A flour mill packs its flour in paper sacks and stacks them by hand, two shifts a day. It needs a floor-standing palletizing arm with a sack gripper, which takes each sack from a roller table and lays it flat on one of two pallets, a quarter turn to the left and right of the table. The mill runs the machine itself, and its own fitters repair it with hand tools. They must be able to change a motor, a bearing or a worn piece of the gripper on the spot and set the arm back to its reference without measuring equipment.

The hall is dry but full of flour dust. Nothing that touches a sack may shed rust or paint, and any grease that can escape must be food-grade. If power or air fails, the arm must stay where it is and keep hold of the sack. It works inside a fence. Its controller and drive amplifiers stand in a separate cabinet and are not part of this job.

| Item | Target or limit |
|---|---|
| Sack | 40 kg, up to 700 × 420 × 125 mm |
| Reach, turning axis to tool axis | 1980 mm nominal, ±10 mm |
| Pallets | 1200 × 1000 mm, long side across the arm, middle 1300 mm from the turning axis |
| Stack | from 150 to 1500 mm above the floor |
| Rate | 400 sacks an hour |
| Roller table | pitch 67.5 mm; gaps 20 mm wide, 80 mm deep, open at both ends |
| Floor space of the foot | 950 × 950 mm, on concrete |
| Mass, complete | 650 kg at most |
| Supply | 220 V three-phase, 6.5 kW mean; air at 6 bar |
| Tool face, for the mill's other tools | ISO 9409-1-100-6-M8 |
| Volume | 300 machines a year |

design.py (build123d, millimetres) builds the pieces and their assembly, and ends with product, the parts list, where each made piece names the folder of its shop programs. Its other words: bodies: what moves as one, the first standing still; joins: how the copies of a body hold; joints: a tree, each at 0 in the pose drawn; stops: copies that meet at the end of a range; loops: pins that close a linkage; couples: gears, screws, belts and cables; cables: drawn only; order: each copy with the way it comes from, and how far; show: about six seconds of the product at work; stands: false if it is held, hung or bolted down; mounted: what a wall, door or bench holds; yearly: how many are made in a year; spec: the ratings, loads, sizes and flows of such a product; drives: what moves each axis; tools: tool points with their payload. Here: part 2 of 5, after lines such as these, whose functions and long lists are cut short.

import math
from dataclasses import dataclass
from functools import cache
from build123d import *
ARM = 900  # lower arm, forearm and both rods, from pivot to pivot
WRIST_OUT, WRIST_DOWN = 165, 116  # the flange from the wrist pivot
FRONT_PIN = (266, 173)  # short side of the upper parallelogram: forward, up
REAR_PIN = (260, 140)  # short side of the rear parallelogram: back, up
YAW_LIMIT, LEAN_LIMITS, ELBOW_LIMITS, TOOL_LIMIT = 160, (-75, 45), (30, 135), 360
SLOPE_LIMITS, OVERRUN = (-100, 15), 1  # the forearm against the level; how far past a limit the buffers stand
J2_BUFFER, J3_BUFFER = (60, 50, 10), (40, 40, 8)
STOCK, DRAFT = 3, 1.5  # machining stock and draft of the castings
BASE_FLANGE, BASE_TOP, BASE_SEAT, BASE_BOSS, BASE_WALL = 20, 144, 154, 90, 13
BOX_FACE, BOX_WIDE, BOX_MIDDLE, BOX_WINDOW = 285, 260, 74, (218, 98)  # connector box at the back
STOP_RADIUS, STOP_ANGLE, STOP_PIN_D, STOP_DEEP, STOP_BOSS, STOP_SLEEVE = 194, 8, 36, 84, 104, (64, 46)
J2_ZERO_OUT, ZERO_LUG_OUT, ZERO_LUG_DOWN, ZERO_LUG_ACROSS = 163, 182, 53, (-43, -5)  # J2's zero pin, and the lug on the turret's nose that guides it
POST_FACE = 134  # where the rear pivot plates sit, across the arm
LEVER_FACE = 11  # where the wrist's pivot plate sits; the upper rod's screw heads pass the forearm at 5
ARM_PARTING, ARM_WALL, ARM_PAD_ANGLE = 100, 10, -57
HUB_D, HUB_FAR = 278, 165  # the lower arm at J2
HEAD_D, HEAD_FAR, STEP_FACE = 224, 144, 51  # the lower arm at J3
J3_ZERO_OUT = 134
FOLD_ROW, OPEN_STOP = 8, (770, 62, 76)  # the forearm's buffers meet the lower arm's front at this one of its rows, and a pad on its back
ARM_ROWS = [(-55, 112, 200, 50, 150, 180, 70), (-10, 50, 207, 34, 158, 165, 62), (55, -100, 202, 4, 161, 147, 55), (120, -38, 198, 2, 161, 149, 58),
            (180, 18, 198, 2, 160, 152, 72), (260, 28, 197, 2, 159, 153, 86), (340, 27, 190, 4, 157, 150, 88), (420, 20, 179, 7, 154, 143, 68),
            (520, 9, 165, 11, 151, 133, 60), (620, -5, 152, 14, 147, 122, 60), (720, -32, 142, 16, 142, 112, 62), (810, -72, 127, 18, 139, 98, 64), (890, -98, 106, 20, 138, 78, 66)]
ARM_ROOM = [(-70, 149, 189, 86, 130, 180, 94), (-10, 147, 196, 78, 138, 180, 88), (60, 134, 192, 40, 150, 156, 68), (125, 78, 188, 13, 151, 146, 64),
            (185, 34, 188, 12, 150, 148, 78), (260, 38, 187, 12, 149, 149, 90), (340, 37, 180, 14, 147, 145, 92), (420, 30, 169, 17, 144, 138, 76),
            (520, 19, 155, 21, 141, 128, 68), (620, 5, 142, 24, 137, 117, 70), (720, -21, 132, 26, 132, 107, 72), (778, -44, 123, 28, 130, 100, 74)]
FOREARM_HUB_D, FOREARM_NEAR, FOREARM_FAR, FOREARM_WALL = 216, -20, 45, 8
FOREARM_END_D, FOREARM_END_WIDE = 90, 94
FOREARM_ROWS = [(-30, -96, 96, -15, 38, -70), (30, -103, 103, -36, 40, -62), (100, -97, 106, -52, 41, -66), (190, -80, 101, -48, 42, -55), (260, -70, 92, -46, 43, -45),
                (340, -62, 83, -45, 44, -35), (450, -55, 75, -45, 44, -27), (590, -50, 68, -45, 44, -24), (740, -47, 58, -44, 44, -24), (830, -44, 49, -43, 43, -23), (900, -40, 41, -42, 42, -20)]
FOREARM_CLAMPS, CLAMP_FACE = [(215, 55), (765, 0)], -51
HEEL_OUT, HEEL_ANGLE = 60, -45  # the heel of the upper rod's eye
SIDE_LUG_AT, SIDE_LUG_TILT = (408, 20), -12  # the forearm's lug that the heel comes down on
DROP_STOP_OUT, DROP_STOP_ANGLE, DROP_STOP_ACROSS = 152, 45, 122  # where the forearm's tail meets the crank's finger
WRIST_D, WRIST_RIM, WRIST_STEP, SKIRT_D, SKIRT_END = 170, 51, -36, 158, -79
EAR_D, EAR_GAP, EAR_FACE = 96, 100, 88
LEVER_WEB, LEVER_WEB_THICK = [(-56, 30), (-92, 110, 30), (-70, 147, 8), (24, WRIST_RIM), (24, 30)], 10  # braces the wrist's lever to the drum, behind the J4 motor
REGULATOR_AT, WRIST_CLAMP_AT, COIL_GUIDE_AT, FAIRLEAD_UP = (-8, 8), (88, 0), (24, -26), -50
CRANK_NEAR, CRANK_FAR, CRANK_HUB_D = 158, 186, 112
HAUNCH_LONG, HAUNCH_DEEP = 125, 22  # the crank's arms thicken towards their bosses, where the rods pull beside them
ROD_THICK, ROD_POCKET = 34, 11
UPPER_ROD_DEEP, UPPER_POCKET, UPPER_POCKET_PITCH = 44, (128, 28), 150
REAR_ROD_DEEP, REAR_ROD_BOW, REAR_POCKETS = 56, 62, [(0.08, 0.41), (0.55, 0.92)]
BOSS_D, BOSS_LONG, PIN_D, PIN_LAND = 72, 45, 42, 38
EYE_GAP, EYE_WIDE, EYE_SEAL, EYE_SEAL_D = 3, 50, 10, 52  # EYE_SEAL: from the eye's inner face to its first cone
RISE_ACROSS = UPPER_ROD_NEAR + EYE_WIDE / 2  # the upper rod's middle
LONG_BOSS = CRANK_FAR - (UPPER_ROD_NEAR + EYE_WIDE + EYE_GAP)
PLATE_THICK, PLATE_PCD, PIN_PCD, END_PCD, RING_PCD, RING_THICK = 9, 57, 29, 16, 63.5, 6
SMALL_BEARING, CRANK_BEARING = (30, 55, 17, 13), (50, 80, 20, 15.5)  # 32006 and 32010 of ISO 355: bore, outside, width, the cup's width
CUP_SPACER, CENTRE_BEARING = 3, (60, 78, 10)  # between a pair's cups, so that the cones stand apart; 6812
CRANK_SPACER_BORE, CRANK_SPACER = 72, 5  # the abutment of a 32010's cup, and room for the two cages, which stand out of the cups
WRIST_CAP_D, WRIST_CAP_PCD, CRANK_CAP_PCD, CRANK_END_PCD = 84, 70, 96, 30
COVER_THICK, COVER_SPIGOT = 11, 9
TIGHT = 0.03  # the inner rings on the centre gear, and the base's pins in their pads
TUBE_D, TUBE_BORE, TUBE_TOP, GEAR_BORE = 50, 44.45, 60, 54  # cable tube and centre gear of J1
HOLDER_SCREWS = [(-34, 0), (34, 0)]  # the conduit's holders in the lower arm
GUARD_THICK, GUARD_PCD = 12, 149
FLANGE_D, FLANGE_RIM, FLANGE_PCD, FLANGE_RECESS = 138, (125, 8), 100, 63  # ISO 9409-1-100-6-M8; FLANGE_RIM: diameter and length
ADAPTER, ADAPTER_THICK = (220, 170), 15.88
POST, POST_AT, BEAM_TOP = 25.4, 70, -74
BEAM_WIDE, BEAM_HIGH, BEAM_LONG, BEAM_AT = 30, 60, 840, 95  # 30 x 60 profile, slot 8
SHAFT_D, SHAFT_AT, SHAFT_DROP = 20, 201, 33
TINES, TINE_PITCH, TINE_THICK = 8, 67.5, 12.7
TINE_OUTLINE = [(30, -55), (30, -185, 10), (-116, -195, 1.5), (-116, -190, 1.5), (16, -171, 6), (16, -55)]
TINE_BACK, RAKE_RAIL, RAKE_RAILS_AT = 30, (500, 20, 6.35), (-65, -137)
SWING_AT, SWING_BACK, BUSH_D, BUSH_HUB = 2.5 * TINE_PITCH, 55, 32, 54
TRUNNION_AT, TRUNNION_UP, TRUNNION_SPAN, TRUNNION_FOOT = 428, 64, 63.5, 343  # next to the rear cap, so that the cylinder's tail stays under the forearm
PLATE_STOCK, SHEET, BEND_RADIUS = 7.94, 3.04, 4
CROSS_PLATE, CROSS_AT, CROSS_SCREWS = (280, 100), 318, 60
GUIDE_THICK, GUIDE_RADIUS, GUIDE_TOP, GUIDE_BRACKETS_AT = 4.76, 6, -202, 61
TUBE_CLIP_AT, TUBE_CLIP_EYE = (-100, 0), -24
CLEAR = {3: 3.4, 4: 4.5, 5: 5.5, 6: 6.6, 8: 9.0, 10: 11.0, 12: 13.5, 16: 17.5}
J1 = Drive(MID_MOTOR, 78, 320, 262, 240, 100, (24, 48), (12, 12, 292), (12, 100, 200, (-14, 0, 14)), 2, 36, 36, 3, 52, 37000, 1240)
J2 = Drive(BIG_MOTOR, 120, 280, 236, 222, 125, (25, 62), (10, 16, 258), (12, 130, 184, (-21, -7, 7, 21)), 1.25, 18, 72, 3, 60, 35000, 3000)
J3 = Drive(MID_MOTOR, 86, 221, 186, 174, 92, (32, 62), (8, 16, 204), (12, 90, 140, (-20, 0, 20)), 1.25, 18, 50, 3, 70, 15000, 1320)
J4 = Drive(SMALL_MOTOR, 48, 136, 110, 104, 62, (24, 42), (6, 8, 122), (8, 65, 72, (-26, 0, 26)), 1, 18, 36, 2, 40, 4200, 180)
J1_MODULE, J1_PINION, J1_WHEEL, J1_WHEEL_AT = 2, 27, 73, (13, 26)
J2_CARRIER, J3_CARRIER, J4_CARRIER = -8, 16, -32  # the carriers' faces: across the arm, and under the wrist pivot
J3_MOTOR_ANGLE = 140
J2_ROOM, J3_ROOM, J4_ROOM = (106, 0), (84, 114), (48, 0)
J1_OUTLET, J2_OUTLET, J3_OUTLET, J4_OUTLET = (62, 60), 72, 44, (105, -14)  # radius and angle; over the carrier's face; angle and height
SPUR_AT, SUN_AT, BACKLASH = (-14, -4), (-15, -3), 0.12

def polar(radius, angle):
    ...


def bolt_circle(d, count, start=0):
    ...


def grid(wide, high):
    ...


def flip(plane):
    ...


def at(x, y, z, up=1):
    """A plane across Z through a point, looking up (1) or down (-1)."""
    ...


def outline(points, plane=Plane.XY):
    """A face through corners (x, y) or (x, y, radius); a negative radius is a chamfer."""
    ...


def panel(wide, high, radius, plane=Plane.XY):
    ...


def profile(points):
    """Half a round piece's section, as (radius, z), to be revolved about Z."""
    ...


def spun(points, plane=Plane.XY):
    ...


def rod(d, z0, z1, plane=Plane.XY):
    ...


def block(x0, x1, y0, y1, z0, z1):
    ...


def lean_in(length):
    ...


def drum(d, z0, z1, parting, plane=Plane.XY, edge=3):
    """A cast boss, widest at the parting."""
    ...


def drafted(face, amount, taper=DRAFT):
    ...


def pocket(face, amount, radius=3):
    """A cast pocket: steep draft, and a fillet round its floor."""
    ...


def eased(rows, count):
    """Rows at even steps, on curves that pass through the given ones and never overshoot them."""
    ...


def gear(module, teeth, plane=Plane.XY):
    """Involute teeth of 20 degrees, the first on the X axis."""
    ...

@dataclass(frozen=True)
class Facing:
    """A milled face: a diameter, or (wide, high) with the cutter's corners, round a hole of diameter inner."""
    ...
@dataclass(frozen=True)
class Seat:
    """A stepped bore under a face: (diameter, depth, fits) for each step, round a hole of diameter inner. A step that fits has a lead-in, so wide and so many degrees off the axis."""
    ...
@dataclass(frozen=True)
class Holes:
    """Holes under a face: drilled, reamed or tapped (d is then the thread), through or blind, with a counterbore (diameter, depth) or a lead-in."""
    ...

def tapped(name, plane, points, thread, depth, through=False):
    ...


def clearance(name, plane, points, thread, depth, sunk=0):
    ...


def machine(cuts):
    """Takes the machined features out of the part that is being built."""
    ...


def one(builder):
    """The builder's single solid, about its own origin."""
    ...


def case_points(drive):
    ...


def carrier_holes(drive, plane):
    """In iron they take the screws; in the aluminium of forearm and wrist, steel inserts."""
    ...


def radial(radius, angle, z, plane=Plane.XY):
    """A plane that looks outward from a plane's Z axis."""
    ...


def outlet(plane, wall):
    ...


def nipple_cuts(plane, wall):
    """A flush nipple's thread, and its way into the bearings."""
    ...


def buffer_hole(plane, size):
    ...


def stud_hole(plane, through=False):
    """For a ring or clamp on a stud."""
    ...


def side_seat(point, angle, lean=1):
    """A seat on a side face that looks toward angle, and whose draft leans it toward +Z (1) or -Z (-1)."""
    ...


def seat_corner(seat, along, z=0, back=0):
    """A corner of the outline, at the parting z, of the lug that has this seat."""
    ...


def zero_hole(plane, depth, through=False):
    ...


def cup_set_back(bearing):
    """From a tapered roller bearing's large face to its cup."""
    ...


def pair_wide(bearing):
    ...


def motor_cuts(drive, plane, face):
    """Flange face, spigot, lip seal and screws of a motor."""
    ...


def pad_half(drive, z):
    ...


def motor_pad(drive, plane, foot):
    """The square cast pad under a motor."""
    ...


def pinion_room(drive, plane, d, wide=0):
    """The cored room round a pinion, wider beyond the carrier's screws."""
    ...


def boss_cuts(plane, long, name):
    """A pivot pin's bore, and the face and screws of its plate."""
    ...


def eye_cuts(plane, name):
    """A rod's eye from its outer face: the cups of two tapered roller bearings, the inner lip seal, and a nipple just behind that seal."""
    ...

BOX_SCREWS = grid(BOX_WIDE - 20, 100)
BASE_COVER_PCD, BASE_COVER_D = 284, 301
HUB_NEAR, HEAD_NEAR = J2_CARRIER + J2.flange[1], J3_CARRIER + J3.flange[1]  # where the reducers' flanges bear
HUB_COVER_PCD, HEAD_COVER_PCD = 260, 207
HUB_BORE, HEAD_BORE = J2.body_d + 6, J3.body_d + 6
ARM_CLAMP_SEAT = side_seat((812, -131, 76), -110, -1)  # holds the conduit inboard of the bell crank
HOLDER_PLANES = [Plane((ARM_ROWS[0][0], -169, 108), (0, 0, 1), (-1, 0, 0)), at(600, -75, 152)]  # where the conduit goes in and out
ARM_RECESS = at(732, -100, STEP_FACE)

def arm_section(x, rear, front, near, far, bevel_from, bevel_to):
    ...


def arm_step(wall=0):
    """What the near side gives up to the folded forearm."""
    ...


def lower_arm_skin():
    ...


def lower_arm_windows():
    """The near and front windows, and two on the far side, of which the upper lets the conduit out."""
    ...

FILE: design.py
@cache
def lower_arm_room():
    with BuildPart() as room:
        loft([arm_section(*row) for row in eased(ARM_ROOM, 22)])
        add(arm_step(ARM_WALL), mode=Mode.SUBTRACT)
        add([rod(J2.flange_d + 8 + 2 * ARM_WALL, 0, HUB_NEAR + ARM_WALL), rod(J3.flange_d + 9 + 2 * ARM_WALL, 0, HEAD_FAR, at(ARM, 0, 0))], mode=Mode.SUBTRACT)
        extrude(panel(46, 90, 8, ARM_RECESS), 8 + ARM_WALL, mode=Mode.SUBTRACT)
        x, _, front, *_ = ARM_ROWS[FOLD_ROW]
        add(drafted(panel(100, 70, 20, Plane((x, -front, RISE_ACROSS), (1, 0, 0), (0, 1, 0))), 2 * ARM_WALL, 20), mode=Mode.SUBTRACT)  # the wall is doubled where the folded forearm's buffer lands
        add(lower_arm_windows())
    return one(room)


def lower_arm_cuts():
    cuts = []
    for name, drive, x, near, far, bore, d, pcd in (("J2", J2, 0, HUB_NEAR, HUB_FAR, HUB_BORE, HUB_D, HUB_COVER_PCD), ("J3", J3, ARM, HEAD_NEAR, HEAD_FAR, HEAD_BORE, HEAD_D, HEAD_COVER_PCD)):
        raw, thread = drive.body_d - 2 * STOCK, drive.case_screws[0]
        land = 3 * thread
        cuts += [Facing(name + " near face", at(x, 0, near, -1), d + 4, raw), Seat(name + " case", at(x, 0, near, -1), [(drive.body_d, land + STOCK, True)], raw),
                 tapped(name + " case screws", at(x, 0, near, -1), case_points(drive), thread, 2 * thread + 1),
                 Facing(name + " far face", at(x, 0, far), d + 6, bore - 2 * STOCK),
                 Seat(name + " cover", at(x, 0, far), [(bore, COVER_SPIGOT + 5, True), (bore - 1, far - near - land, False)], raw),
                 tapped(name + " cover screws", at(x, 0, far), bolt_circle(pcd, 8), 6, 13)]
    return [*cuts, stud_hole(ARM_CLAMP_SEAT), *(tapped("holder screws", plane, HOLDER_SCREWS, 5, 9) for plane in HOLDER_PLANES),
            zero_hole(at(*polar(J2_ZERO_OUT, ARM_PAD_ANGLE), 0, -1), 12), zero_hole(at(ARM - J3_ZERO_OUT, 0, STEP_FACE, -1), ARM_WALL, True)]


@cache
def make_lower_arm():
    with BuildPart() as arm:
        add(lower_arm_skin())
        add(lower_arm_room(), mode=Mode.SUBTRACT)
        machine(lower_arm_cuts())
    return one(arm)


# ---------------------------------------------------------------- forearm (X along it, Y up, Z across)
J3_PLANE = Plane((0, 0, J3_CARRIER), (*polar(1, J3_MOTOR_ANGLE), 0), (0, 0, -1))
SET_SCREW = Plane((ARM, -FOREARM_END_D / 2, 0), (1, 0, 0), (0, -1, 0))
CONDUIT_GUIDE_SEAT = side_seat((70, 110, 20), 90)


def elbow_buffer(turned, tip, angle):
    """A buffer's seat on the forearm. Its tip, and the way that it looks, are given in the frame of the link that it meets, turned so far about the elbow."""
    return side_seat((Vector(tip) - Vector(polar(J3_BUFFER[1], angle))).rotate(Axis.Z, turned), angle + turned)


def elbow_buffers():
    """Against the lower arm, folded and stretched; against the crank's finger, with the forearm dropped; against the upper rod's heel, with it raised."""
    (x0, _, front0, *_), (x, _, front, *_), (x1, _, front1, *_) = ARM_ROWS[FOLD_ROW - 1:FOLD_ROW + 2]
    pin = Vector(FRONT_PIN).rotate(Axis.Z, -SLOPE_LIMITS[1] - OVERRUN)
    return [elbow_buffer(180 - ELBOW_LIMITS[0] + OVERRUN, (x - ARM, -front, RISE_ACROSS), 90 + math.degrees(math.atan((front0 - front1) / (x1 - x0)))),
            elbow_buffer(180 - ELBOW_LIMITS[1] - OVERRUN, Vector(OPEN_STOP) - Vector(ARM, 0), -90),
            elbow_buffer(OVERRUN - SLOPE_LIMITS[0], (*polar(DROP_STOP_OUT, DROP_STOP_ANGLE), DROP_STOP_ACROSS), DROP_STOP_ANGLE - 90),
            elbow_buffer(0, pin + Vector(*polar(HEEL_OUT, HEEL_ANGLE), RISE_ACROSS), HEEL_ANGLE + 180)]


def side_lug():
    """The outline of the solid lug on the forearm's far side, between the folded and the raised buffer."""
    folded, _, _, raised = elbow_buffers()
    r = J3_BUFFER[0] / 2 + 2
    return outline([(*seat_corner(raised, -r), 3), (*seat_corner(folded, r + 2), 10), (*seat_corner(folded, -r - 8), 6), (*seat_corner(folded, -r, back=52), 12), (*seat_corner(raised, r + 4), 6)])


def forearm_tail():
    """Behind the J3 motor it reaches across the lower arm's head, between the stretched and the dropped buffer."""
    _, stretched, dropped, _ = elbow_buffers()
    r, inner = J3_BUFFER[0] / 2 + 2, HEAD_D / 2 + 5
    back = [(*seat_corner(dropped, -r), 8), (*seat_corner(stretched, r, back=24), 20), (*seat_corner(stretched, r), 3)]
    post = outline([(*seat_corner(dropped, r + 18), 5), *back, seat_corner(stretched, -r), (*polar(inner, 179), 5)])
    toe = (*seat_corner(dropped, 2 - r, back=-52), 8)
    root = outline([polar(FOREARM_HUB_D / 2 - 6, 100), toe, *back[1:], polar(FOREARM_HUB_D / 2 - 6, 225), polar(FOREARM_HUB_D / 2 - 12, 175)])
    knee = outline([(*seat_corner(dropped, r + 12, back=-50), 3), (*seat_corner(dropped, 4 - r, back=-50), 6), seat_corner(dropped, 4 - r, back=10), seat_corner(dropped, r + 16, back=10)])
    slope = Plane(dropped.origin - Vector(0, 0, r + 2), z_dir=dropped.z_dir + Vector(0, 0, 0.95))  # the knee that braces the post, under the dropped buffer
    return [drafted(post, DROP_STOP_ACROSS + r + 2), drafted(root, FOREARM_FAR), drafted(knee, DROP_STOP_ACROSS).split(slope, Keep.BOTTOM)]


def forearm_section(x, bottom, top, near, far, bevel, wall=0):
    bottom, top, near, far, bevel = bottom + wall, top - wall, near + wall, far - wall, bevel + wall / 2
    corners = [(top, 0), (top - lean_in(near), near * 0.6, 6), (top - 14, near, 6), (bevel, near, 8), (bottom + lean_in(near), near * 0.45, 6),
               (bottom, 0), (bottom + lean_in(far), far - 11, 6), (bottom + 11, far, 6), (top - 11, far, 6), (top - lean_in(far), far - 11, 6)]
    return outline(corners, Plane.YZ.offset(x))


@cache
def forearm_skin():
    with BuildPart() as skin:
        loft([forearm_section(*row) for row in eased(FOREARM_ROWS, 20)])
        add(drum(FOREARM_HUB_D, FOREARM_NEAR, FOREARM_FAR, 0, edge=4))
        add(motor_pad(J3, J3_PLANE, J3_CARRIER + 12))
        for angle in (90, 180, 270):  # sunk panels in the pad's sides
            side = Plane((*polar(J3.motor.square / 2 + 4, J3_MOTOR_ANGLE + angle), J3_CARRIER - J3.motor_at - 10), (*polar(1, J3_MOTOR_ANGLE + angle), 0), (0, 0, 1))
            add(drafted(panel(12, 70, 3, side), 32), mode=Mode.SUBTRACT)
        add(drafted(outline([(-20, -90), (-20, -J3_ZERO_OUT - 14, 5), (20, -J3_ZERO_OUT - 14, 5), (20, -90)]), FOREARM_FAR - 3))  # takes the zero pin
        add([*forearm_tail(), drafted(side_lug(), RISE_ACROSS + J3_BUFFER[0] / 2 + 3)])
        add(drafted(panel(140, 72, 20, at(*SIDE_LUG_AT, FOREARM_FAR - 4).rotated((0, 0, SIDE_LUG_TILT))), 16, 40))  # the lug's flared foot
        add(drafted(outline([(*seat_corner(CONDUIT_GUIDE_SEAT, along, back=deep), 3) for along, deep in ((-12, 10), (12, 10), (12, 0), (-12, 0))]), 31))
        add(drum(FOREARM_END_D, -FOREARM_END_WIDE / 2, FOREARM_END_WIDE / 2 + STOCK, 0, at(ARM, 0, 0)))
        add([drum(24, CLAMP_FACE - STOCK, -30, -30, at(x, y, 0), 0) for x, y in FOREARM_CLAMPS])
    return one(skin)


def forearm_windows():
    """One on the near side, and three on the far side that carry the core."""
    return [drafted(panel(46, 40, 8, at(585, 24, -25, -1)), 38, 3), *(drafted(panel(52, 40, 10, at(x, 12, 25)), 38, 3) for x in (200, 530, 770))]


@cache
def forearm_room():
    with BuildPart() as room:
        loft([forearm_section(*row, FOREARM_WALL) for row in eased(FOREARM_ROWS, 20) if 0 < row[0] < ARM - FOREARM_END_D / 2])
        add(rod(J3.body_d + 6 + 2 * FOREARM_WALL, -80, 80), mode=Mode.SUBTRACT)
        add([drafted(panel(116, 60, 12, at(*SIDE_LUG_AT, 0)), side * 60) for side in (1, -1)], mode=Mode.SUBTRACT)  # the side lug runs through to the near wall
        add(forearm_windows())
    return one(room)


def forearm_cuts():
    end = at(ARM, 0, FOREARM_END_WIDE / 2)
    deep = FOREARM_FAR - J3_CARRIER
    return [Seat("J3 carrier", at(0, 0, FOREARM_FAR), [(J3.body_d + 6, deep - 4, False), (J3.carrier_d, deep, True)], J3_ROOM[0] - 2), carrier_holes(J3, J3_PLANE), *motor_cuts(J3, J3_PLANE, 190),
            Facing("wrist end", end, FOREARM_END_D + 6, PIN_LAND - 2 * STOCK), Seat("wrist pin", end, [(PIN_LAND, FOREARM_END_WIDE + 1, True)], PIN_LAND - 2 * STOCK),
            *(Facing("clamp seat", at(x, y, CLAMP_FACE, -1), 30) for x, y in FOREARM_CLAMPS),
            tapped("clamps", at(0, 0, CLAMP_FACE, -1), [(x, -y) for x, y in FOREARM_CLAMPS], 6, 16, True),
            outlet(radial(pad_half(J3, J3_OUTLET - 5), 0, J3_OUTLET, J3_PLANE), 14), zero_hole(at(0, -J3_ZERO_OUT, FOREARM_FAR - 3), FOREARM_FAR - 3, True),
            tapped("set screw", SET_SCREW, [(0, 0)], 10, (FOREARM_END_D - PIN_LAND) / 2 + 2, True),
            *(buffer_hole(plane, J3_BUFFER) for plane in elbow_buffers()), stud_hole(CONDUIT_GUIDE_SEAT, True)]


@cache
def make_forearm():
    with BuildPart() as forearm:
        add(forearm_skin())
        add([forearm_room(), pinion_room(J3, J3_PLANE, *J3_ROOM)], mode=Mode.SUBTRACT)
        machine(forearm_cuts())
    return one(forearm)


# ---------------------------------------------------------------- wrist (X back, Y across, Z up; on the J4 axis, level with its pivot)
J4_PLANE = Plane((0, 0, J4_CARRIER), (0, -1, 0), (0, 0, 1))
LEVER_PLANE = Plane((WRIST_OUT - FRONT_PIN[0], LEVER_FACE, FRONT_PIN[1]), (1, 0, 0), (0, -1, 0))
EARS = [Plane((WRIST_OUT, side * EAR_FACE, 0), (1, 0, 0), (0, side, 0)) for side in (-1, 1)]
REGULATOR_PLANE, WRIST_CLAMP_PLANE, COIL_GUIDE_PLANE = (Plane((x, -EAR_FACE, z), (1, 0, 0), (0, -1, 0)) for x, z in (REGULATOR_AT, WRIST_CLAMP_AT, COIL_GUIDE_AT))
FAIRLEAD_PLANE = radial(SKIRT_D / 2 + 1.2, 180, FAIRLEAD_UP)
REGULATOR_SCREWS = [(-24, 0), (24, 0)]


def lever_pocket():
    return drafted(outline([(-79, 84, 5), (-63, 84, 5), (-73, 132, 8), (-101, 132, 8)], Plane.XZ.offset(-LEVER_FACE)), -15, 5)


@cache
def wrist_skin():
    with BuildPart() as skin:
        r, skirt, seat = WRIST_D / 2, SKIRT_D / 2, J4_CARRIER + J4.motor_at + STOCK
        revolve(profile([(0, SKIRT_END - STOCK), (skirt, SKIRT_END - STOCK), (skirt + 1.2, WRIST_STEP - 3, 3), (r - 1, WRIST_STEP, 3), (r, 0), (r - 1.3, WRIST_RIM, 3),
                         (r - 11, WRIST_RIM, 3), (r - 12, seat, 4), (0, seat)]), Axis.Z)
        ear = [(0, WRIST_STEP + 3), (WRIST_OUT + EAR_D / 2, -EAR_D / 2 - 3, 44), (WRIST_OUT + EAR_D / 2, EAR_D / 2 + 3, 44), (0, 38)]
        for side in (1, -1):
            with BuildPart() as cheek:
                add(drafted(outline(ear, Plane.XZ.offset(side * EAR_GAP / 2)), side * (EAR_FACE - 5 - EAR_GAP / 2)))
                add(rod(WRIST_D - 12, -60, 60), mode=Mode.SUBTRACT)
        add([drum(WRIST_CAP_D + 4, -12, STOCK, -12, plane, 0) for plane in EARS])
        corner = [(WRIST_OUT + x, z, 4) for x, z in ((12, 34), (36, 24), (47, 24), (47, 53), (12, 53))]
        add(drafted(outline(corner, Plane.XZ.offset(EAR_GAP / 2)), EAR_FACE - 4 - EAR_GAP / 2))  # the lug on the near ear
        add([drafted(panel(70, 26, 8, REGULATOR_PLANE.offset(-24)), 24 + STOCK), drum(24, -12, STOCK, -12, WRIST_CLAMP_PLANE, 0), drum(18, -14, STOCK, -14, COIL_GUIDE_PLANE, 0)])
        x, _, z = LEVER_PLANE.origin
        lever = [(-83, 10), (-88, 70, 120), (x - 29, z - 12), (x + 30, z + 6), (-52, 90, 80), (-52, 10)]
        near, far = LEVER_FACE + 3, LEVER_FACE + BOSS_LONG - 4
        add(drafted(outline(lever, Plane.XZ.offset(-near)), near - far))
        add(rod(WRIST_D - 14, 0, WRIST_RIM).split(Plane.XZ.offset(-far), Keep.BOTTOM))  # the rim is solid under the web
        add(drafted(outline(LEVER_WEB, Plane.XZ.offset(-far)), -LEVER_WEB_THICK))
        add(lever_pocket(), mode=Mode.SUBTRACT)
        add(drum(BOSS_D, -BOSS_LONG, STOCK, 0, LEVER_PLANE))
    return one(skin)


def wrist_cuts():
    skirt, deep = at(0, 0, SKIRT_END, -1), J4_CARRIER - SKIRT_END
    seat = J4_PLANE.offset(J4.motor_at)
    cuts = [Facing("skirt", skirt, SKIRT_D + 8, FLANGE_D - 4),
            Seat("J4 carrier", skirt, [(FLANGE_D + 2, deep - 20, False), (J4.body_d + 6, deep - 4, False), (J4.carrier_d, deep, True)], J4_ROOM[0] - 2),
            carrier_holes(J4, J4_PLANE), tapped("guard screws", skirt, bolt_circle(GUARD_PCD, 12, 15), 4, 10), Facing("motor seat", seat, (86, 86), J4.motor.spigot - 2 * STOCK), *motor_cuts(J4, J4_PLANE, 0),
            *boss_cuts(LEVER_PLANE, BOSS_LONG, "lever")]
    for plane in EARS:
        raw = SMALL_BEARING[1] - 2 * STOCK
        cuts += [Facing("ear", plane, WRIST_CAP_D + 10, raw), Seat("ear bore", plane, [(SMALL_BEARING[1], EAR_FACE - EAR_GAP / 2 + 1, True)], raw),
                 tapped("cap screws", plane, bolt_circle(WRIST_CAP_PCD, 6, 30), 5, 12)]
    port = radial(WRIST_D / 2, *J4_OUTLET)
    cuts += [tapped("grease outlet", port, [(0, 0)], 8, 13), Holes("grease way", port, [(0, 0)], 5, (WRIST_D - J4_ROOM[0]) / 2 + 1, through=True)]
    return cuts + [Facing("regulator seat", REGULATOR_PLANE, (76, 32)), tapped("regulator screws", REGULATOR_PLANE, REGULATOR_SCREWS, 5, 10),
                   Facing("clamp seat", WRIST_CLAMP_PLANE, 30), tapped("clamp", WRIST_CLAMP_PLANE, [(0, 0)], 6, 12),
                   Facing("ring seat", COIL_GUIDE_PLANE, 24), stud_hole(COIL_GUIDE_PLANE), stud_hole(FAIRLEAD_PLANE)]


@cache
def make_wrist():
    with BuildPart() as wrist:
        add(wrist_skin())
        add(pinion_room(J4, J4_PLANE, *J4_ROOM), mode=Mode.SUBTRACT)
        machine(wrist_cuts())
    return one(wrist)


# ---------------------------------------------------------------- bell crank (X forward, Y up, Z across) and rods (X along, Z across)
CRANK_PARTING = (CRANK_NEAR + CRANK_FAR) / 2
CRANK_SPIGOT, CRANK_LAND, CRANK_SEAL_D = 6 + cup_set_back(CRANK_BEARING), 60, 75
CRANK_HUB_FAR = CRANK_NEAR + EYE_SEAL + pair_wide(CRANK_BEARING) + 6
CRANK_FRONT, CRANK_REAR = at(*FRONT_PIN, CRANK_FAR), at(-REAR_PIN[0], REAR_PIN[1], POST_FACE, -1)


@cache
def crank_skin():
    """Two solid arms in a V, and on the near side of the front one the finger that stops the forearm's tail; behind the forearm."""
    with BuildPart() as skin:
        for x, y in (FRONT_PIN, (-REAR_PIN[0], REAR_PIN[1])):
            along, long = Plane((0, 0, CRANK_PARTING), (x, y, 0), (0, 0, 1)), math.hypot(x, y)
            add([drafted(outline([(0, -52), (long, -31), (long, 31), (0, 52)], along), z - CRANK_PARTING, 3) for z in (CRANK_NEAR, CRANK_FAR)])
            haunch = drafted(outline([(long - HAUNCH_LONG, -38), (long, -30), (long, 30), (long - HAUNCH_LONG, 38)], along), CRANK_NEAR - HAUNCH_DEEP - CRANK_PARTING, 3)
            ramp = Plane(along.from_local_coords((long - HAUNCH_LONG, 0, CRANK_NEAR + 1 - CRANK_PARTING)), z_dir=along.x_dir * HAUNCH_DEEP + along.z_dir * (HAUNCH_LONG - BOSS_D / 2))
            add(haunch.split(ramp, Keep.TOP))
        add([drafted(outline([(0, 0), (175, 135), (-130, 95)], at(0, 0, CRANK_PARTING)), side * 12, 3) for side in (1, -1)])  # the web between them
        add(drum(CRANK_HUB_D, CRANK_NEAR, CRANK_HUB_FAR + STOCK, CRANK_PARTING))
        add(drum(BOSS_D + 2, CRANK_FAR - LONG_BOSS, CRANK_FAR + STOCK, CRANK_PARTING, at(*FRONT_PIN, 0)))
        rear = at(-REAR_PIN[0], REAR_PIN[1], 0)
        add(drum(BOSS_D + 2, POST_FACE - STOCK, POST_FACE + BOSS_LONG, CRANK_PARTING, rear))
        add(spun([(0, POST_FACE + BOSS_LONG), (BOSS_D / 2 + 8, POST_FACE + BOSS_LONG), (BOSS_D / 2 + 28, CRANK_FAR + 1), (0, CRANK_FAR + 1)], rear), mode=Mode.SUBTRACT)  # room for the rear rod's eye
        seat, r = side_seat((*polar(DROP_STOP_OUT, DROP_STOP_ANGLE), DROP_STOP_ACROSS), DROP_STOP_ANGLE + 90, -1), J3_BUFFER[0] / 2 + 4
        finger = outline([(*seat_corner(seat, along, CRANK_PARTING, back), 5) for along, back in ((-r - 8, 0), (r, 0), (r - 10, 68), (-r - 10, 26))], at(0, 0, CRANK_PARTING))
        add(drafted(finger, DROP_STOP_ACROSS - r + 2 - CRANK_PARTING))
    return one(skin)


def crank_cuts():
    hub, deep, raw = at(0, 0, CRANK_HUB_FAR), CRANK_HUB_FAR - CRANK_NEAR, CRANK_SEAL_D - 2 * STOCK
    return [Facing("hub face", hub, CRANK_HUB_D + 8, raw), Seat("hub bore", hub, [(CRANK_BEARING[1], deep - EYE_SEAL - cup_set_back(CRANK_BEARING), True), (CRANK_SEAL_D, deep + 1, False)], raw),
            tapped("cap screws", hub, bolt_circle(CRANK_CAP_PCD, 6), 5, 11), *boss_cuts(CRANK_REAR, BOSS_LONG, "rear pivot"),
            *boss_cuts(CRANK_FRONT, LONG_BOSS - 2, "front pivot"), Seat("front pivot mouth", flip(CRANK_FRONT.offset(-LONG_BOSS)), [(PIN_D + 2, 2, False)], PIN_D - 2 * STOCK)]


@cache
def make_bell_crank():
    with BuildPart() as crank:
        add(crank_skin())
        machine(crank_cuts())
    return one(crank)


UPPER_EYES = [at(0, 0, -EYE_WIDE / 2, -1), at(ARM, 0, EYE_WIDE / 2)]  # the eyes' outer faces
REAR_EYES = [at(0, 0, EYE_WIDE / 2), at(ARM, 0, EYE_WIDE / 2)]


def eye(plane):
    return drum(BOSS_D + 2, -EYE_WIDE, STOCK, -EYE_WIDE / 2, plane)


def rod_cuts(eyes):
    return [cut for plane, name in zip(eyes, ("first eye", "second eye")) for cut in eye_cuts(plane, name)]


@cache
def upper_rod_skin():
    with BuildPart() as skin:
        half = UPPER_ROD_DEEP / 2
        shank = [(0, -32), (75, -half, 200), (ARM - 75, -half, 200), (ARM, -32), (ARM, 32), (ARM - 75, half, 200), (75, half, 200), (0, 32)]
        # The buffer on the heel pushes straight through the eye's middle, so that it neither bends the rod nor loads the wrist's lever
        r = J3_BUFFER[0] / 2 + 3
        heel = outline([(0, -34), (HEEL_OUT, -r, 3), (HEEL_OUT, r), (20, r)], Plane((0, 0, 0), (*polar(1, HEEL_ANGLE), 0), (0, 0, 1)))
        for side in (1, -1):
            add([drafted(outline(shank), side * ROD_THICK / 2, 3), drafted(heel, side * r, 3)])
            for k in range(-2, 3):
                add(pocket(panel(*UPPER_POCKET, 12, at(ARM / 2 + k * UPPER_POCKET_PITCH, 0, side * ROD_THICK / 2)), -side * ROD_POCKET), mode=Mode.SUBTRACT)
        add([eye(plane) for plane in UPPER_EYES])
    return one(skin)


@cache
def make_upper_rod():
    with BuildPart() as link:
        add(upper_rod_skin())
        machine(rod_cuts(UPPER_EYES))
    return one(link)

@cache
def rear_rod_skin():
    bow = Edge.make_three_point_arc((0, 0), (ARM / 2, REAR_ROD_BOW), (ARM, 0))
    with BuildPart() as skin:
        for side in (1, -1):
            with BuildSketch(mode=Mode.PRIVATE) as shank:
                SlotArc(bow, REAR_ROD_DEEP)
            add(drafted(shank.sketch.face(), side * ROD_THICK / 2 * shank.sketch.face().normal_at().Z, 3))
            for start, end in REAR_POCKETS:
                with BuildSketch(mode=Mode.PRIVATE) as slot:
                    SlotArc(bow.trim(start, end), REAR_ROD_DEEP - 16)
                face = slot.sketch.face().translate((0, 0, side * ROD_THICK / 2))
                add(pocket(face, -side * ROD_POCKET * face.normal_at().Z), mode=Mode.SUBTRACT)
        add([eye(plane) for plane in REAR_EYES])
    return one(skin)


@cache
def make_rear_rod():
    with BuildPart() as link:
        add(rear_rod_skin())
        machine(rod_cuts(REAR_EYES))
    return one(link)


# ---------------------------------------------------------------- turned pieces of the pivots (z = 0 is the face that they bear on)
FIT = 0.02  # a sliding or locating fit's play, off the shaft
PIN_SHOULDER = EYE_GAP + EYE_SEAL
PIN_SCREWS = [(0, 0), *bolt_circle(PIN_PCD, 6)]
PILOT, SHIM = 2, 0.5  # the plates' spigots; the shim that sets a pair of tapered roller bearings, chosen at assembly


def turned(points, cuts=()):
    with BuildPart() as piece:
        revolve(profile(points), Axis.Z)
        machine(cuts)
    return one(piece)


def pivot_plate_cuts():
    top = at(0, 0, PLATE_THICK)
    return [clearance("boss screws", top, bolt_circle(PLATE_PCD, 6, 30), 5, PLATE_THICK, 5.2), clearance("pin screws", top, PIN_SCREWS, 5, PLATE_THICK + PILOT, 5.2)]


def pivot_plate_section():
    r, pilot = BOSS_D / 2, (PIN_D - 0.1) / 2
    return [(0, -PILOT), (pilot, -PILOT, -0.5), (pilot, 0), (r, 0, -0.5), (r, PLATE_THICK, -1), (0, PLATE_THICK)]


@cache
def make_pivot_plate():
    return turned(pivot_plate_section(), pivot_plate_cuts())


def pin_end(boss):
    return -boss - PIN_SHOULDER - pair_wide(SMALL_BEARING) + PILOT + SHIM


def pin_cuts(boss):
    return [tapped("plate screws", at(0, 0, -PILOT), PIN_SCREWS, 5, 13), tapped("end screws", at(0, 0, pin_end(boss), -1), bolt_circle(END_PCD, 3), 5, 12)]


def pin_section(boss):
    body, land, seat, end = (PIN_D - FIT) / 2, PIN_LAND / 2, SMALL_BEARING[0] / 2, pin_end(boss)
    return [(0, end), (seat, end, -1), (seat, -boss - PIN_SHOULDER), (land, -boss - PIN_SHOULDER, -0.8), (land, -boss), (body, -boss, -1), (body, -PILOT, -0.5), (0, -PILOT)]


@cache
def make_pivot_pin():
    return turned(pin_section(BOSS_LONG), pin_cuts(BOSS_LONG))


@cache
def make_long_pivot_pin():
    return turned(pin_section(LONG_BOSS), pin_cuts(LONG_BOSS))


def end_plate_cuts():
    return [clearance("screws", at(0, 0, PLATE_THICK), bolt_circle(END_PCD, 3), 5, PLATE_THICK + PILOT, 5.2)]


def end_plate_section():
    """It is centred in the outer cone, and the eye ring's seal runs on its rim."""
    r, pilot = PIN_LAND / 2, (SMALL_BEARING[0] - 0.05) / 2
    return [(0, -PILOT), (pilot, -PILOT, -0.5), (pilot, 0), (r, 0, -0.8), (r, PLATE_THICK, -1), (0, PLATE_THICK)]


@cache
def make_end_plate():
    return turned(end_plate_section(), end_plate_cuts())


EYE_SPIGOT = EYE_WIDE - EYE_SEAL - pair_wide(SMALL_BEARING) + cup_set_back(SMALL_BEARING)


def eye_ring_cuts():
    return [clearance("screws", at(0, 0, RING_THICK), bolt_circle(RING_PCD, 6), 4, RING_THICK)]


def eye_ring_section():
    """Clamps the two cups and their spacer against the eye's shoulder, and holds the outer lip seal, which lets spent grease out."""
    r, spigot, bore = BOSS_D / 2, (SMALL_BEARING[1] - 0.1) / 2, EYE_SEAL_D / 2
    return [(bore, -EYE_SPIGOT), (spigot, -EYE_SPIGOT, -0.3), (spigot, 0), (r, 0, -0.5), (r, RING_THICK, -0.5), (bore, RING_THICK, -0.5)]


@cache
def make_eye_ring():
    return turned(eye_ring_section(), eye_ring_cuts())


WRIST_SPIGOT = 6
WRIST_PIN_SHOULDER = EAR_FACE - WRIST_SPIGOT - SMALL_BEARING[2]


def wrist_pin_section():
    """The forearm's set screw stands in its groove."""
    body, seat, end = (PIN_LAND - FIT) / 2, SMALL_BEARING[0] / 2, EAR_FACE - WRIST_SPIGOT
    half = [(body - 1, 5.1), (body, 5.1), (body, WRIST_PIN_SHOULDER, -0.8), (seat, WRIST_PIN_SHOULDER), (seat, end, -1), (0, end)]
    return [(r, -z, *c) for r, z, *c in half[::-1]] + half


@cache
def make_wrist_pin():
    return turned(wrist_pin_section())


def wrist_cap_cuts():
    """The nipple in its middle feeds the bearing from behind."""
    top = at(0, 0, PLATE_THICK)
    return [clearance("screws", top, bolt_circle(WRIST_CAP_PCD, 6, 30), 5, PLATE_THICK, 5.2), *nipple_cuts(top, PLATE_THICK + 2)]


def wrist_cap_section():
    r, spigot = WRIST_CAP_D / 2, (SMALL_BEARING[1] - 0.1) / 2
    return [(0, -3), (22, -3), (22, SHIM - WRIST_SPIGOT), (spigot, SHIM - WRIST_SPIGOT, -0.5), (spigot, 0), (r, 0, -0.5), (r, PLATE_THICK, -1), (0, PLATE_THICK)]


@cache
def make_wrist_cap():
    return turned(wrist_cap_section(), wrist_cap_cuts())


def crank_cup_spacer_section():
    r, bore = (CRANK_BEARING[1] - 0.1) / 2, CRANK_SPACER_BORE / 2
    return [(bore, 0, -0.3), (r, 0, -0.3), (r, CRANK_SPACER, -0.3), (bore, CRANK_SPACER, -0.3)]


@cache
def make_crank_cup_spacer():
    return turned(crank_cup_spacer_section())


def crank_plate_cuts():
    return [clearance("screws", at(0, 0, PLATE_THICK), bolt_circle(CRANK_END_PCD, 3), 6, PLATE_THICK, 6)]


def crank_plate_section():
    return [(0, 0), (CRANK_LAND / 2, 0, -0.5), (CRANK_LAND / 2, PLATE_THICK, -1), (0, PLATE_THICK)]


@cache
def make_crank_plate():
    return turned(crank_plate_section(), crank_plate_cuts())


def crank_cap_cuts():
    return [clearance("screws", at(0, 0, 10), bolt_circle(CRANK_CAP_PCD, 6), 5, 10, 5.2), tapped("grease nipple", at(0, 0, 10), [(0, 0)], 8, 5.5, True)]


def crank_cap_section():
    r, spigot = CRANK_HUB_D / 2 - 1, (CRANK_BEARING[1] - 0.1) / 2
    return [(0, 4.5), (CRANK_SEAL_D / 2, 4.5), (CRANK_SEAL_D / 2, -CRANK_SPIGOT), (spigot, -CRANK_SPIGOT, -0.3), (spigot, 0), (r, 0, -0.5), (r, 10, -1), (0, 10)]


@cache
def make_crank_cap():
    return turned(crank_cap_section(), crank_cap_cuts())


# ---------------------------------------------------------------- covers of the gear rooms, and the drives' own pieces
CORD, CORD_GROOVE, CORD_AT = 3, (4, 2.35), 4.5  # O-ring; its groove's width and depth; its place on a spigot


def cover_rim(d, bore):
    """A cover's spigot with its O-ring groove, and its flange."""
    r, (wide, deep) = (bore - 0.1) / 2, CORD_GROOVE
    return [(r, -COVER_SPIGOT, -0.8), (r, -CORD_AT - wide / 2), (bore / 2 - deep, -CORD_AT - wide / 2), (bore / 2 - deep, -CORD_AT + wide / 2), (r, -CORD_AT + wide / 2), (r, 0),
            (d / 2, 0, -0.5), (d / 2, COVER_THICK, -1)]


def cover_cuts(pcd, ports):
    top = at(0, 0, COVER_THICK)
    return [clearance("screws", top, bolt_circle(pcd, 8), 6, COVER_THICK, 6.2), tapped("grease ports", top, bolt_circle(ports, 2, 90), 8, COVER_THICK + COVER_SPIGOT, True)]


BASE_COVER, SHOULDER_COVER, AXLE_COVER = (BASE_COVER_PCD, 180), (HUB_COVER_PCD, 170), (HEAD_COVER_PCD, 150)
AXLE_SHOULDER = CRANK_NEAR + EYE_SEAL - HEAD_FAR
AXLE_END = AXLE_SHOULDER + pair_wide(CRANK_BEARING) - SHIM
TUBE_FOOT = BASE_SEAT + J1.flange[1] - BASE_BOSS + COVER_THICK  # the base cover's outer face, under the turret


HARNESS_OUT, HARNESS_EYE, HARNESS_SCREWS = 105, 57, [(0, -32), (0, 32)]  # the clamp that takes the cables' twist off the sockets


def base_cover_cuts():
    return [*cover_cuts(*BASE_COVER), tapped("harness clamp", at(HARNESS_OUT, 0, COVER_THICK), HARNESS_SCREWS, 6, 10)]


def base_cover_section():
    return [(TUBE_D / 2, -COVER_SPIGOT, -0.5), *cover_rim(BASE_COVER_D, J1.body_d), (TUBE_D / 2, COVER_THICK, -0.8)]


@cache
def make_base_cover():
    return turned(base_cover_section(), base_cover_cuts())


def shoulder_cover_section():
    return [(0, -COVER_SPIGOT), *cover_rim(HUB_D, HUB_BORE), (0, COVER_THICK)]


@cache
def make_shoulder_cover():
    return turned(shoulder_cover_section(), cover_cuts(*SHOULDER_COVER))


def crank_axle_cuts():
    return [*cover_cuts(*AXLE_COVER), tapped("end screws", at(0, 0, AXLE_END), bolt_circle(CRANK_END_PCD, 3), 6, 12)]


def crank_axle_section():
    """Closes the elbow's gear room and carries the bell crank."""
    seat = CRANK_BEARING[0] / 2
    return [(0, -COVER_SPIGOT), *cover_rim(HEAD_D - 1, HEAD_BORE), (CRANK_LAND / 2, COVER_THICK), (CRANK_LAND / 2, AXLE_SHOULDER, -0.8), (seat, AXLE_SHOULDER), (seat, AXLE_END, -1), (0, AXLE_END)]


@cache
def make_crank_axle():
    return turned(crank_axle_section(), crank_axle_cuts())


def cable_tube_section():
    """Retaining compound holds and seals it in the base cover."""
    r, inner = (TUBE_D - 0.1) / 2, TUBE_BORE / 2
    return [(inner, -TUBE_FOOT - 4), (28, -TUBE_FOOT - 4, -0.5), (28, -TUBE_FOOT), (r, -TUBE_FOOT), (r, TUBE_TOP, -1), (inner, TUBE_TOP)]


@cache
def make_cable_tube():
    return turned(cable_tube_section())


STOP_TOP = STOP_SLEEVE[1] + 5


def stop_pin_section():
    """Stands in a bore of the base; its head keeps the sleeve on."""
    r, hole = (STOP_PIN_D - 0.05) / 2, CLEAR[8] / 2
    return [(hole, -STOP_DEEP), (r, -STOP_DEEP, -1), (r, STOP_SLEEVE[1]), (24, STOP_SLEEVE[1]), (24, STOP_TOP, -1), (7.5, STOP_TOP), (7.5, STOP_TOP - 9), (hole, STOP_TOP - 9)]


@cache
def make_stop_pin():
    return turned(stop_pin_section())


CENTRE_SEATS, CENTRE_SUN = (-20, 28), (-17, -4)  # the centre gear's shoulders and its teeth
WHEEL_BORE, WHEEL_TIGHT = 64, 0.07  # the centre wheel is shrunk onto the centre gear


def centre_gear_blank():
    (low, high), (z0, z1), wheel_at, wide = CENTRE_SEATS, CENTRE_SUN, J1_WHEEL_AT[0], CENTRE_BEARING[2]
    bore, seat, hub = GEAR_BORE / 2, (CENTRE_BEARING[0] + TIGHT) / 2, (WHEEL_BORE + WHEEL_TIGHT) / 2
    tip, neck = J1.module * (J1.sun + 2) / 2, J1.module * (J1.sun - 2.7) / 2
    return [(bore, low - wide), (seat, low - wide, -0.5), (seat, low), (WHEEL_BORE / 2, low), (WHEEL_BORE / 2, z0), (tip, z0), (tip, z1), (neck, z1), (neck, wheel_at),
            (hub, wheel_at), (hub, high, -0.5), (seat, high), (seat, high + wide, -0.5), (bore, high + wide)]


def centre_wheel_blank():
    (z0, z1), bore, tip = J1_WHEEL_AT, WHEEL_BORE / 2, J1_MODULE * (J1_WHEEL + 2) / 2
    return [(bore, z0, -0.4), (tip, z0), (tip, z1), (bore, z1, -0.4)]


def tooth_gaps(module, teeth, z0, z1):
    return rod(module * (teeth + 4), z0, z1) - Solid.extrude(gear(module, teeth, at(0, 0, z0)), (0, 0, z1 - z0))


def toothed(blank, *teeth):
    with BuildPart() as wheel:
        revolve(profile(blank), Axis.Z)
        add(tooth_gaps(*teeth), mode=Mode.SUBTRACT)
    return one(wheel)


@cache
def make_centre_gear():
    return toothed(centre_gear_blank(), J1.module, J1.sun, *CENTRE_SUN)


@cache
def make_centre_wheel():
    return toothed(centre_wheel_blank(), J1_MODULE, J1_WHEEL, *J1_WHEEL_AT)


def pinion_teeth(drive):
    """Module, teeth, from and to."""
    return (J1_MODULE, J1_PINION, J1_WHEEL_AT[0] - 1, J1_WHEEL_AT[1] + 1) if drive is J1 else (drive.module, drive.sun, *SUN_AT)


def pinion_screw(drive):
    """Its thread, and where its head bears."""
    return drive.motor.screw, pinion_teeth(drive)[2] + 9 * (drive is J1)


def keyway_depth(motor):
    return motor.shaft / 2 + 0.4 * motor.key + 0.1


def pinion_blank(drive):
    motor, (module, teeth, z0, z1), (thread, head) = drive.motor, pinion_teeth(drive), pinion_screw(drive)
    tip, top, hole, hub = drive.motor_at - motor.shaft_long, drive.motor_at - 10, CLEAR[thread] / 2, motor.hub / 2
    outer, neck, bore, relief = module * (teeth + 2) / 2, module * (teeth - 3.5) / 2, motor.shaft / 2, keyway_depth(motor) + 0.5
    if drive is J1:
        outside = [(hole, head), (7.5, head), (7.5, z0), (outer, z0), (outer, z1), (hub, z1)]
    else:
        shank = [(neck, z1 + 14), (13, z1 + 14), (13, tip - 4)] if tip > z1 + 25 else [(neck, tip - 4)]
        outside = [(hole, z0), (outer, z0), (outer, z1), (neck, z1), *shank, (hub, tip - 4, -5 if drive is J4 else -2)]  # the chamfer clears the hob
    return [*outside, (hub, top, -0.5), (bore, top, -0.5), (bore, tip + 5), (relief, tip + 5), (relief, tip), (hole, tip)]


def pinion(drive):
    motor = drive.motor
    with BuildPart() as piece:
        revolve(profile(pinion_blank(drive)), Axis.Z)
        add(tooth_gaps(*pinion_teeth(drive)), mode=Mode.SUBTRACT)
        add(block(0, keyway_depth(motor), -motor.key / 2, motor.key / 2, drive.motor_at - motor.shaft_long + 4, drive.motor_at), mode=Mode.SUBTRACT)
    return one(piece)


@cache
def make_j1_pinion():
    return pinion(J1)


@cache
def make_j2_pinion():
    return pinion(J2)


@cache
def make_j3_pinion():
    return pinion(J3)


@cache
def make_j4_pinion():
    return pinion(J4)


FLANGE_HIGH = WRIST_DOWN + J4_CARRIER - J4.flange[1]
FLANGE_FLOOR, FLANGE_HOLES, FLANGE_DOWEL = 20, bolt_circle(FLANGE_PCD, 6, 30), [(FLANGE_PCD / 2, 0)]

FLANGE_PORTS, PORT_UP, PORT_IN, PILOT_D = (135, 315), 13, 42, 42  # J4 is greased from the side, with the gripper on


def tool_flange_cuts():
    face, sides = at(0, 0, 0, -1), [radial(FLANGE_D / 2, a, PORT_UP) for a in FLANGE_PORTS]
    return [clearance("case screws", face, case_points(J4), 6, FLANGE_HIGH, FLANGE_RIM[1] + 6.5), tapped("tool screws", face, FLANGE_HOLES, 8, 13), Holes("dowel", face, FLANGE_DOWEL, 8, 10, "ream"),
            *(tapped("grease ports", side, [(0, 0)], 8, 13) for side in sides), *(Holes("grease ways", side, [(0, 0)], 5, FLANGE_D / 2 - PORT_IN) for side in sides),
            Holes("grease ways", at(0, 0, FLANGE_FLOOR), [polar(PORT_IN, a) for a in FLANGE_PORTS], 6, FLANGE_FLOOR - PORT_UP + 3),
            zero_hole(radial(FLANGE_D / 2, 90, WRIST_DOWN + SKIRT_END - GUARD_THICK / 2), 7)]


def tool_flange_section():
    """Its face is ISO 9409-1-100-6-M8; the case screws' holes notch the rim."""
    r, bore, recess, (rim, step) = FLANGE_D / 2, J4.body_d / 2, FLANGE_RECESS / 2, FLANGE_RIM
    return [(0, 6), (recess, 6), (recess, 0, -0.5), (rim / 2, 0, -0.5), (rim / 2, step), (r, step, -0.5), (r, FLANGE_HIGH, -0.5), (bore, FLANGE_HIGH, -0.8), (bore, FLANGE_FLOOR), (0, FLANGE_FLOOR)]


@cache
def make_tool_flange():
    return turned(tool_flange_section(), tool_flange_cuts())


def pilot_ring_section():
    """Centres the gripper's adapter in the recess of ISO 9409-1-100-6-M8."""
    r, spigot = (FLANGE_RECESS - 0.05) / 2, (PILOT_D - 0.05) / 2
    return [(15, -8, -0.5), (spigot, -8, -0.8), (spigot, 0), (r, 0, -0.5), (r, 5.8, -0.8), (15, 5.8, -0.5)]


@cache
def make_pilot_ring():
    return turned(pilot_ring_section())


def guard_ring_cuts():
    return [clearance("screws", at(0, 0, GUARD_THICK), bolt_circle(GUARD_PCD, 12, 15), 4, GUARD_THICK), zero_hole(radial(SKIRT_D / 2, -90, GUARD_THICK / 2), (SKIRT_D - FLANGE_D) / 2, True)]


def guard_ring_section():
    r, bore = SKIRT_D / 2, (FLANGE_D + 1) / 2
    return [(bore, 0, -0.5), (r, 0, -1), (r, GUARD_THICK, -0.5), (bore, GUARD_THICK, -0.5)]


@cache
def make_guard_ring():
    return turned(guard_ring_section(), guard_ring_cuts())


# ---------------------------------------------------------------- connector plate and battery board
PANEL, SOCKET_WIDE, SOCKET_DEEP = 4.76, 35, 22
SOCKETS = [((-41, 28), 112, 130), ((-64.5, -28), 60, 83)]  # heavy-duty connectors of size 24B and 10B: middle, length of the cut-out, distance of the screws
AIR_AT, EARTH_AT = (7, -14), (7, -40)
# Cells and board lie in a sealed box on the plate's outside, so that a cell is changed by taking off one lid.
BATTERY_BOX, BATTERY_BOX_AT, BATTERY_WALL, BATTERY_LID = (80, 120, 28), 72, 2.5, 6
BOX_FEET, LID_SCREWS, GROMMET_AT, GROMMET_D = grid(36, 106), grid(68, 108), (0, 6), 10
BATTERY_AT, BOARD_AT = Pos(0, 31) * Rot(0, 0, 90), Pos(0, -25) * Rot(0, 0, 90)
BOARD, BOARD_SCREWS, STANDOFF, BATTERY_SCREWS = (44, 68, 1.6), grid(35, 59), 12, [(0, -32), (0, 32)]


def in_box(place, points):
    return [tuple((place * Pos(*p)).position)[:2] for p in points]


def connector_plate_cuts():
    top, box = at(0, 0, PANEL), at(BATTERY_BOX_AT, 0, PANEL)
    return [tapped("sockets", top, [(x + dx, y + dy) for (x, y), _, screws in SOCKETS for dx, dy in grid(screws, 32)], 4, PANEL, True),
            tapped("battery box", box, BOX_FEET + in_box(BATTERY_AT, BATTERY_SCREWS), 4, PANEL, True), Holes("standoffs", box, in_box(BOARD_AT, BOARD_SCREWS), 4.2, PANEL, through=True)]


@cache
def make_connector_plate():
    with BuildPart() as plate:
        with BuildSketch():
            RectangleRounded(BOX_WIDE - 4, BOX_WINDOW[1] + 28, 6)
            for middle, long, _ in SOCKETS:
                with Locations(middle):
                    RectangleRounded(long, SOCKET_WIDE, 2, mode=Mode.SUBTRACT)
            with Locations([*BOX_SCREWS, EARTH_AT]):
                Circle(CLEAR[6] / 2, mode=Mode.SUBTRACT)
            with Locations([AIR_AT]):
                Circle(7.2, mode=Mode.SUBTRACT)
            with Locations([(BATTERY_BOX_AT + GROMMET_AT[0], GROMMET_AT[1])]):
                Circle(GROMMET_D / 2, mode=Mode.SUBTRACT)
        extrude(amount=PANEL)
        machine(connector_plate_cuts())
    return one(plate)


@cache
def make_battery_board():
    with BuildPart() as board:
        with BuildSketch():
            Rectangle(*BOARD[:2])
            with Locations(BOARD_SCREWS):
                Circle(1.6, mode=Mode.SUBTRACT)
        extrude(amount=BOARD[2])
    return one(board)


# ---------------------------------------------------------------- gripper (X along the rakes, Z up, from the flange's face)
POSTS = grid(2 * BEAM_AT, 2 * POST_AT)
POST_HIGH = -BEAM_TOP - ADAPTER_THICK
TINES_AT = [(k - (TINES - 1) / 2) * TINE_PITCH for k in range(TINES)]
TRUNNION_THICK, TRUNNION_D, TRUNNION_SCREWS = 15.88, 16, 30
PRESS_RODS, PRESS_FEET, PRESS_SCREWS = [(-44, 16), (0, 12), (44, 16)], grid(52, 34), [(x, 0) for x in (-29, -14, 14, 29)]


def flat(face, thick, holes=(), cuts=()):
    """A plate with round holes (x, y, d)."""
    with BuildPart() as plate:
        extrude(face, thick)
        for x, y, d in holes:
            with Locations((x, y, thick)):
                Hole(d / 2)
        machine(cuts)
    return one(plate)


def adapter_cuts():
    top = at(0, 0, ADAPTER_THICK)
    return [clearance("flange screws", at(0, 0, 0, -1), FLANGE_HOLES, 8, ADAPTER_THICK, 8.2), clearance("posts", top, POSTS, 6, ADAPTER_THICK, 7),
            Holes("dowel", top, FLANGE_DOWEL, 8, ADAPTER_THICK, "ream", True), tapped("hold-down cylinder", top, PRESS_FEET, 6, ADAPTER_THICK, True),
            tapped("tube clip", top, [TUBE_CLIP_AT], 6, ADAPTER_THICK, True), Seat("pilot", top, [(PILOT_D, ADAPTER_THICK + 1, True)], PILOT_D - 3, 0.5)]


@cache
def make_adapter():
    return flat(panel(*ADAPTER, 8), ADAPTER_THICK, cuts=adapter_cuts())


def post_cuts():
    return [clearance("screw", at(0, 0, POST_HIGH), [(0, 0)], 6, POST_HIGH)]


@cache
def make_post():
    return flat(panel(POST, POST, 0), POST_HIGH, cuts=post_cuts())


SLOT = [(-4.1, 0), (-4.1, -2.2), (-8.2, -2.2), (-8.2, -4.6), (-3.8, -9), (3.8, -9), (8.2, -4.6), (8.2, -2.2), (4.1, -2.2), (4.1, 0)]


def beam_outline():
    """Anticlockwise round the profile, with its six slots."""
    points, w, h = [], BEAM_WIDE / 2, BEAM_HIGH / 2
    for angle, out, along, slots in ((0, h, w, [0]), (90, w, h, [h / 2, -h / 2]), (180, h, w, [0]), (270, w, h, [h / 2, -h / 2])):
        side = [(along - 1.5, out), *((s + x, out + y) for s in slots for x, y in SLOT[::-1]), (1.5 - along, out)]
        points += [tuple(round(c, 3) for c in Vector(p).rotate(Axis.Z, angle))[:2] for p in side]
    return points


BEAM_VOIDS = [[(x, y + side * BEAM_HIGH / 4) for x, y in bolt_circle(6.8, 16)] for side in (-1, 1)] + [[(-3.5, -8), (3.5, -8), (7, -4), (12, -4), (12, 4), (7, 4), (3.5, 8), (-3.5, 8), (-7, 4), (-12, 4), (-12, -4), (-7, -4)]]


@cache
def make_beam():
    with BuildPart() as beam:
        with BuildSketch():
            Polygon(*beam_outline(), align=None)
            for void in BEAM_VOIDS:
                Polygon(*void, align=None, mode=Mode.SUBTRACT)
        extrude(amount=BEAM_LONG / 2, both=True)
    return one(beam)


TRUNNION_FEET = [(x, y + TRUNNION_FOOT - CROSS_AT) for x, y in grid(TRUNNION_SPAN + TRUNNION_THICK, TRUNNION_SCREWS)]


GUIDE_FEET = (280, 298)  # the screws of a guide's bracket, from the gripper's middle


def cross_plate_cuts():
    top = at(0, 0, PLATE_STOCK)
    return [clearance("screws", top, grid(2 * BEAM_AT, CROSS_SCREWS) + TRUNNION_FEET, 6, PLATE_STOCK),
            tapped("guide brackets", top, [(side * GUIDE_BRACKETS_AT, y - CROSS_AT) for side in (-1, 1) for y in GUIDE_FEET], 6, PLATE_STOCK, True)]


@cache
def make_cross_plate():
    return flat(panel(*CROSS_PLATE, 6), PLATE_STOCK, cuts=cross_plate_cuts())


def trunnion_block_cuts():
    return [Holes("pivot", at(TRUNNION_AT - TRUNNION_FOOT, TRUNNION_UP, TRUNNION_THICK), [(0, 0)], TRUNNION_D, TRUNNION_THICK, "ream", True),
            tapped("feet", Plane((0, 0, TRUNNION_THICK / 2), (1, 0, 0), (0, -1, 0)), [(x * TRUNNION_SCREWS / 2, 0) for x in (-1, 1)], 6, 15)]


@cache
def make_trunnion_block():
    """It leans outward from the cross plate."""
    x, y, r = TRUNNION_AT - TRUNNION_FOOT, TRUNNION_UP, 17
    return flat(outline([(-25, 0, 2), (25, 0, 2), (x + r, y - 12, 14), (x + r, y + r, 14), (x - 10, y + r, 20), (-25, 22, 10)]), TRUNNION_THICK, cuts=trunnion_block_cuts())


SHAFT_LONG = 2 * SWING_AT + TINE_THICK + 16


def rake_shaft_section():
    return [(0, -SHAFT_LONG / 2), (SHAFT_D / 2, -SHAFT_LONG / 2, -1), (SHAFT_D / 2, SHAFT_LONG / 2, -1), (0, SHAFT_LONG / 2)]


@cache
def make_rake_shaft():
    return turned(rake_shaft_section())


def edge_holes(x):
    """The plane of a plate's outer edge, in which the rails' screws lie along Y."""
    return Plane((x, 0, TINE_THICK / 2), (0, 1, 0), (1, 0, 0)), [(y, 0) for y in RAKE_RAILS_AT]


def tine_cuts():
    return [tapped("rail screws", *edge_holes(TINE_BACK), 5, TINE_BACK - TINE_OUTLINE[-1][0], True)]


@cache
def make_tine():
    return flat(outline(TINE_OUTLINE), TINE_THICK, cuts=tine_cuts())


def rake_rail_cuts():
    return [clearance("tine screws", at(0, 0, RAKE_RAIL[2]), [(x, 0) for x in TINES_AT], 5, RAKE_RAIL[2])]


@cache
def make_rake_rail():
    long, high, thick = RAKE_RAIL
    return flat(panel(long, high, 6), thick, cuts=rake_rail_cuts())


def bush_seat():
    return Seat("locking bush", at(0, 0, TINE_THICK), [(BUSH_D, TINE_THICK + 1, True)], BUSH_D - 2, 0.5)


def swing_arm_cuts():
    return [bush_seat(), clearance("rail screws", *edge_holes(SWING_BACK), 5, SWING_BACK - TINE_BACK - RAKE_RAIL[2])]


@cache
def make_swing_arm():
    inner, r, low = TINE_BACK + RAKE_RAIL[2], BUSH_HUB / 2, RAKE_RAILS_AT[1] - 11
    return flat(outline([(-r, r, r - 1), (-r, -r, r - 1), (20, -r, 14), (inner, -48, 8), (inner, low, 2), (SWING_BACK, low, 4), (SWING_BACK, -18, 30), (18, r, 24)]), TINE_THICK, cuts=swing_arm_cuts())
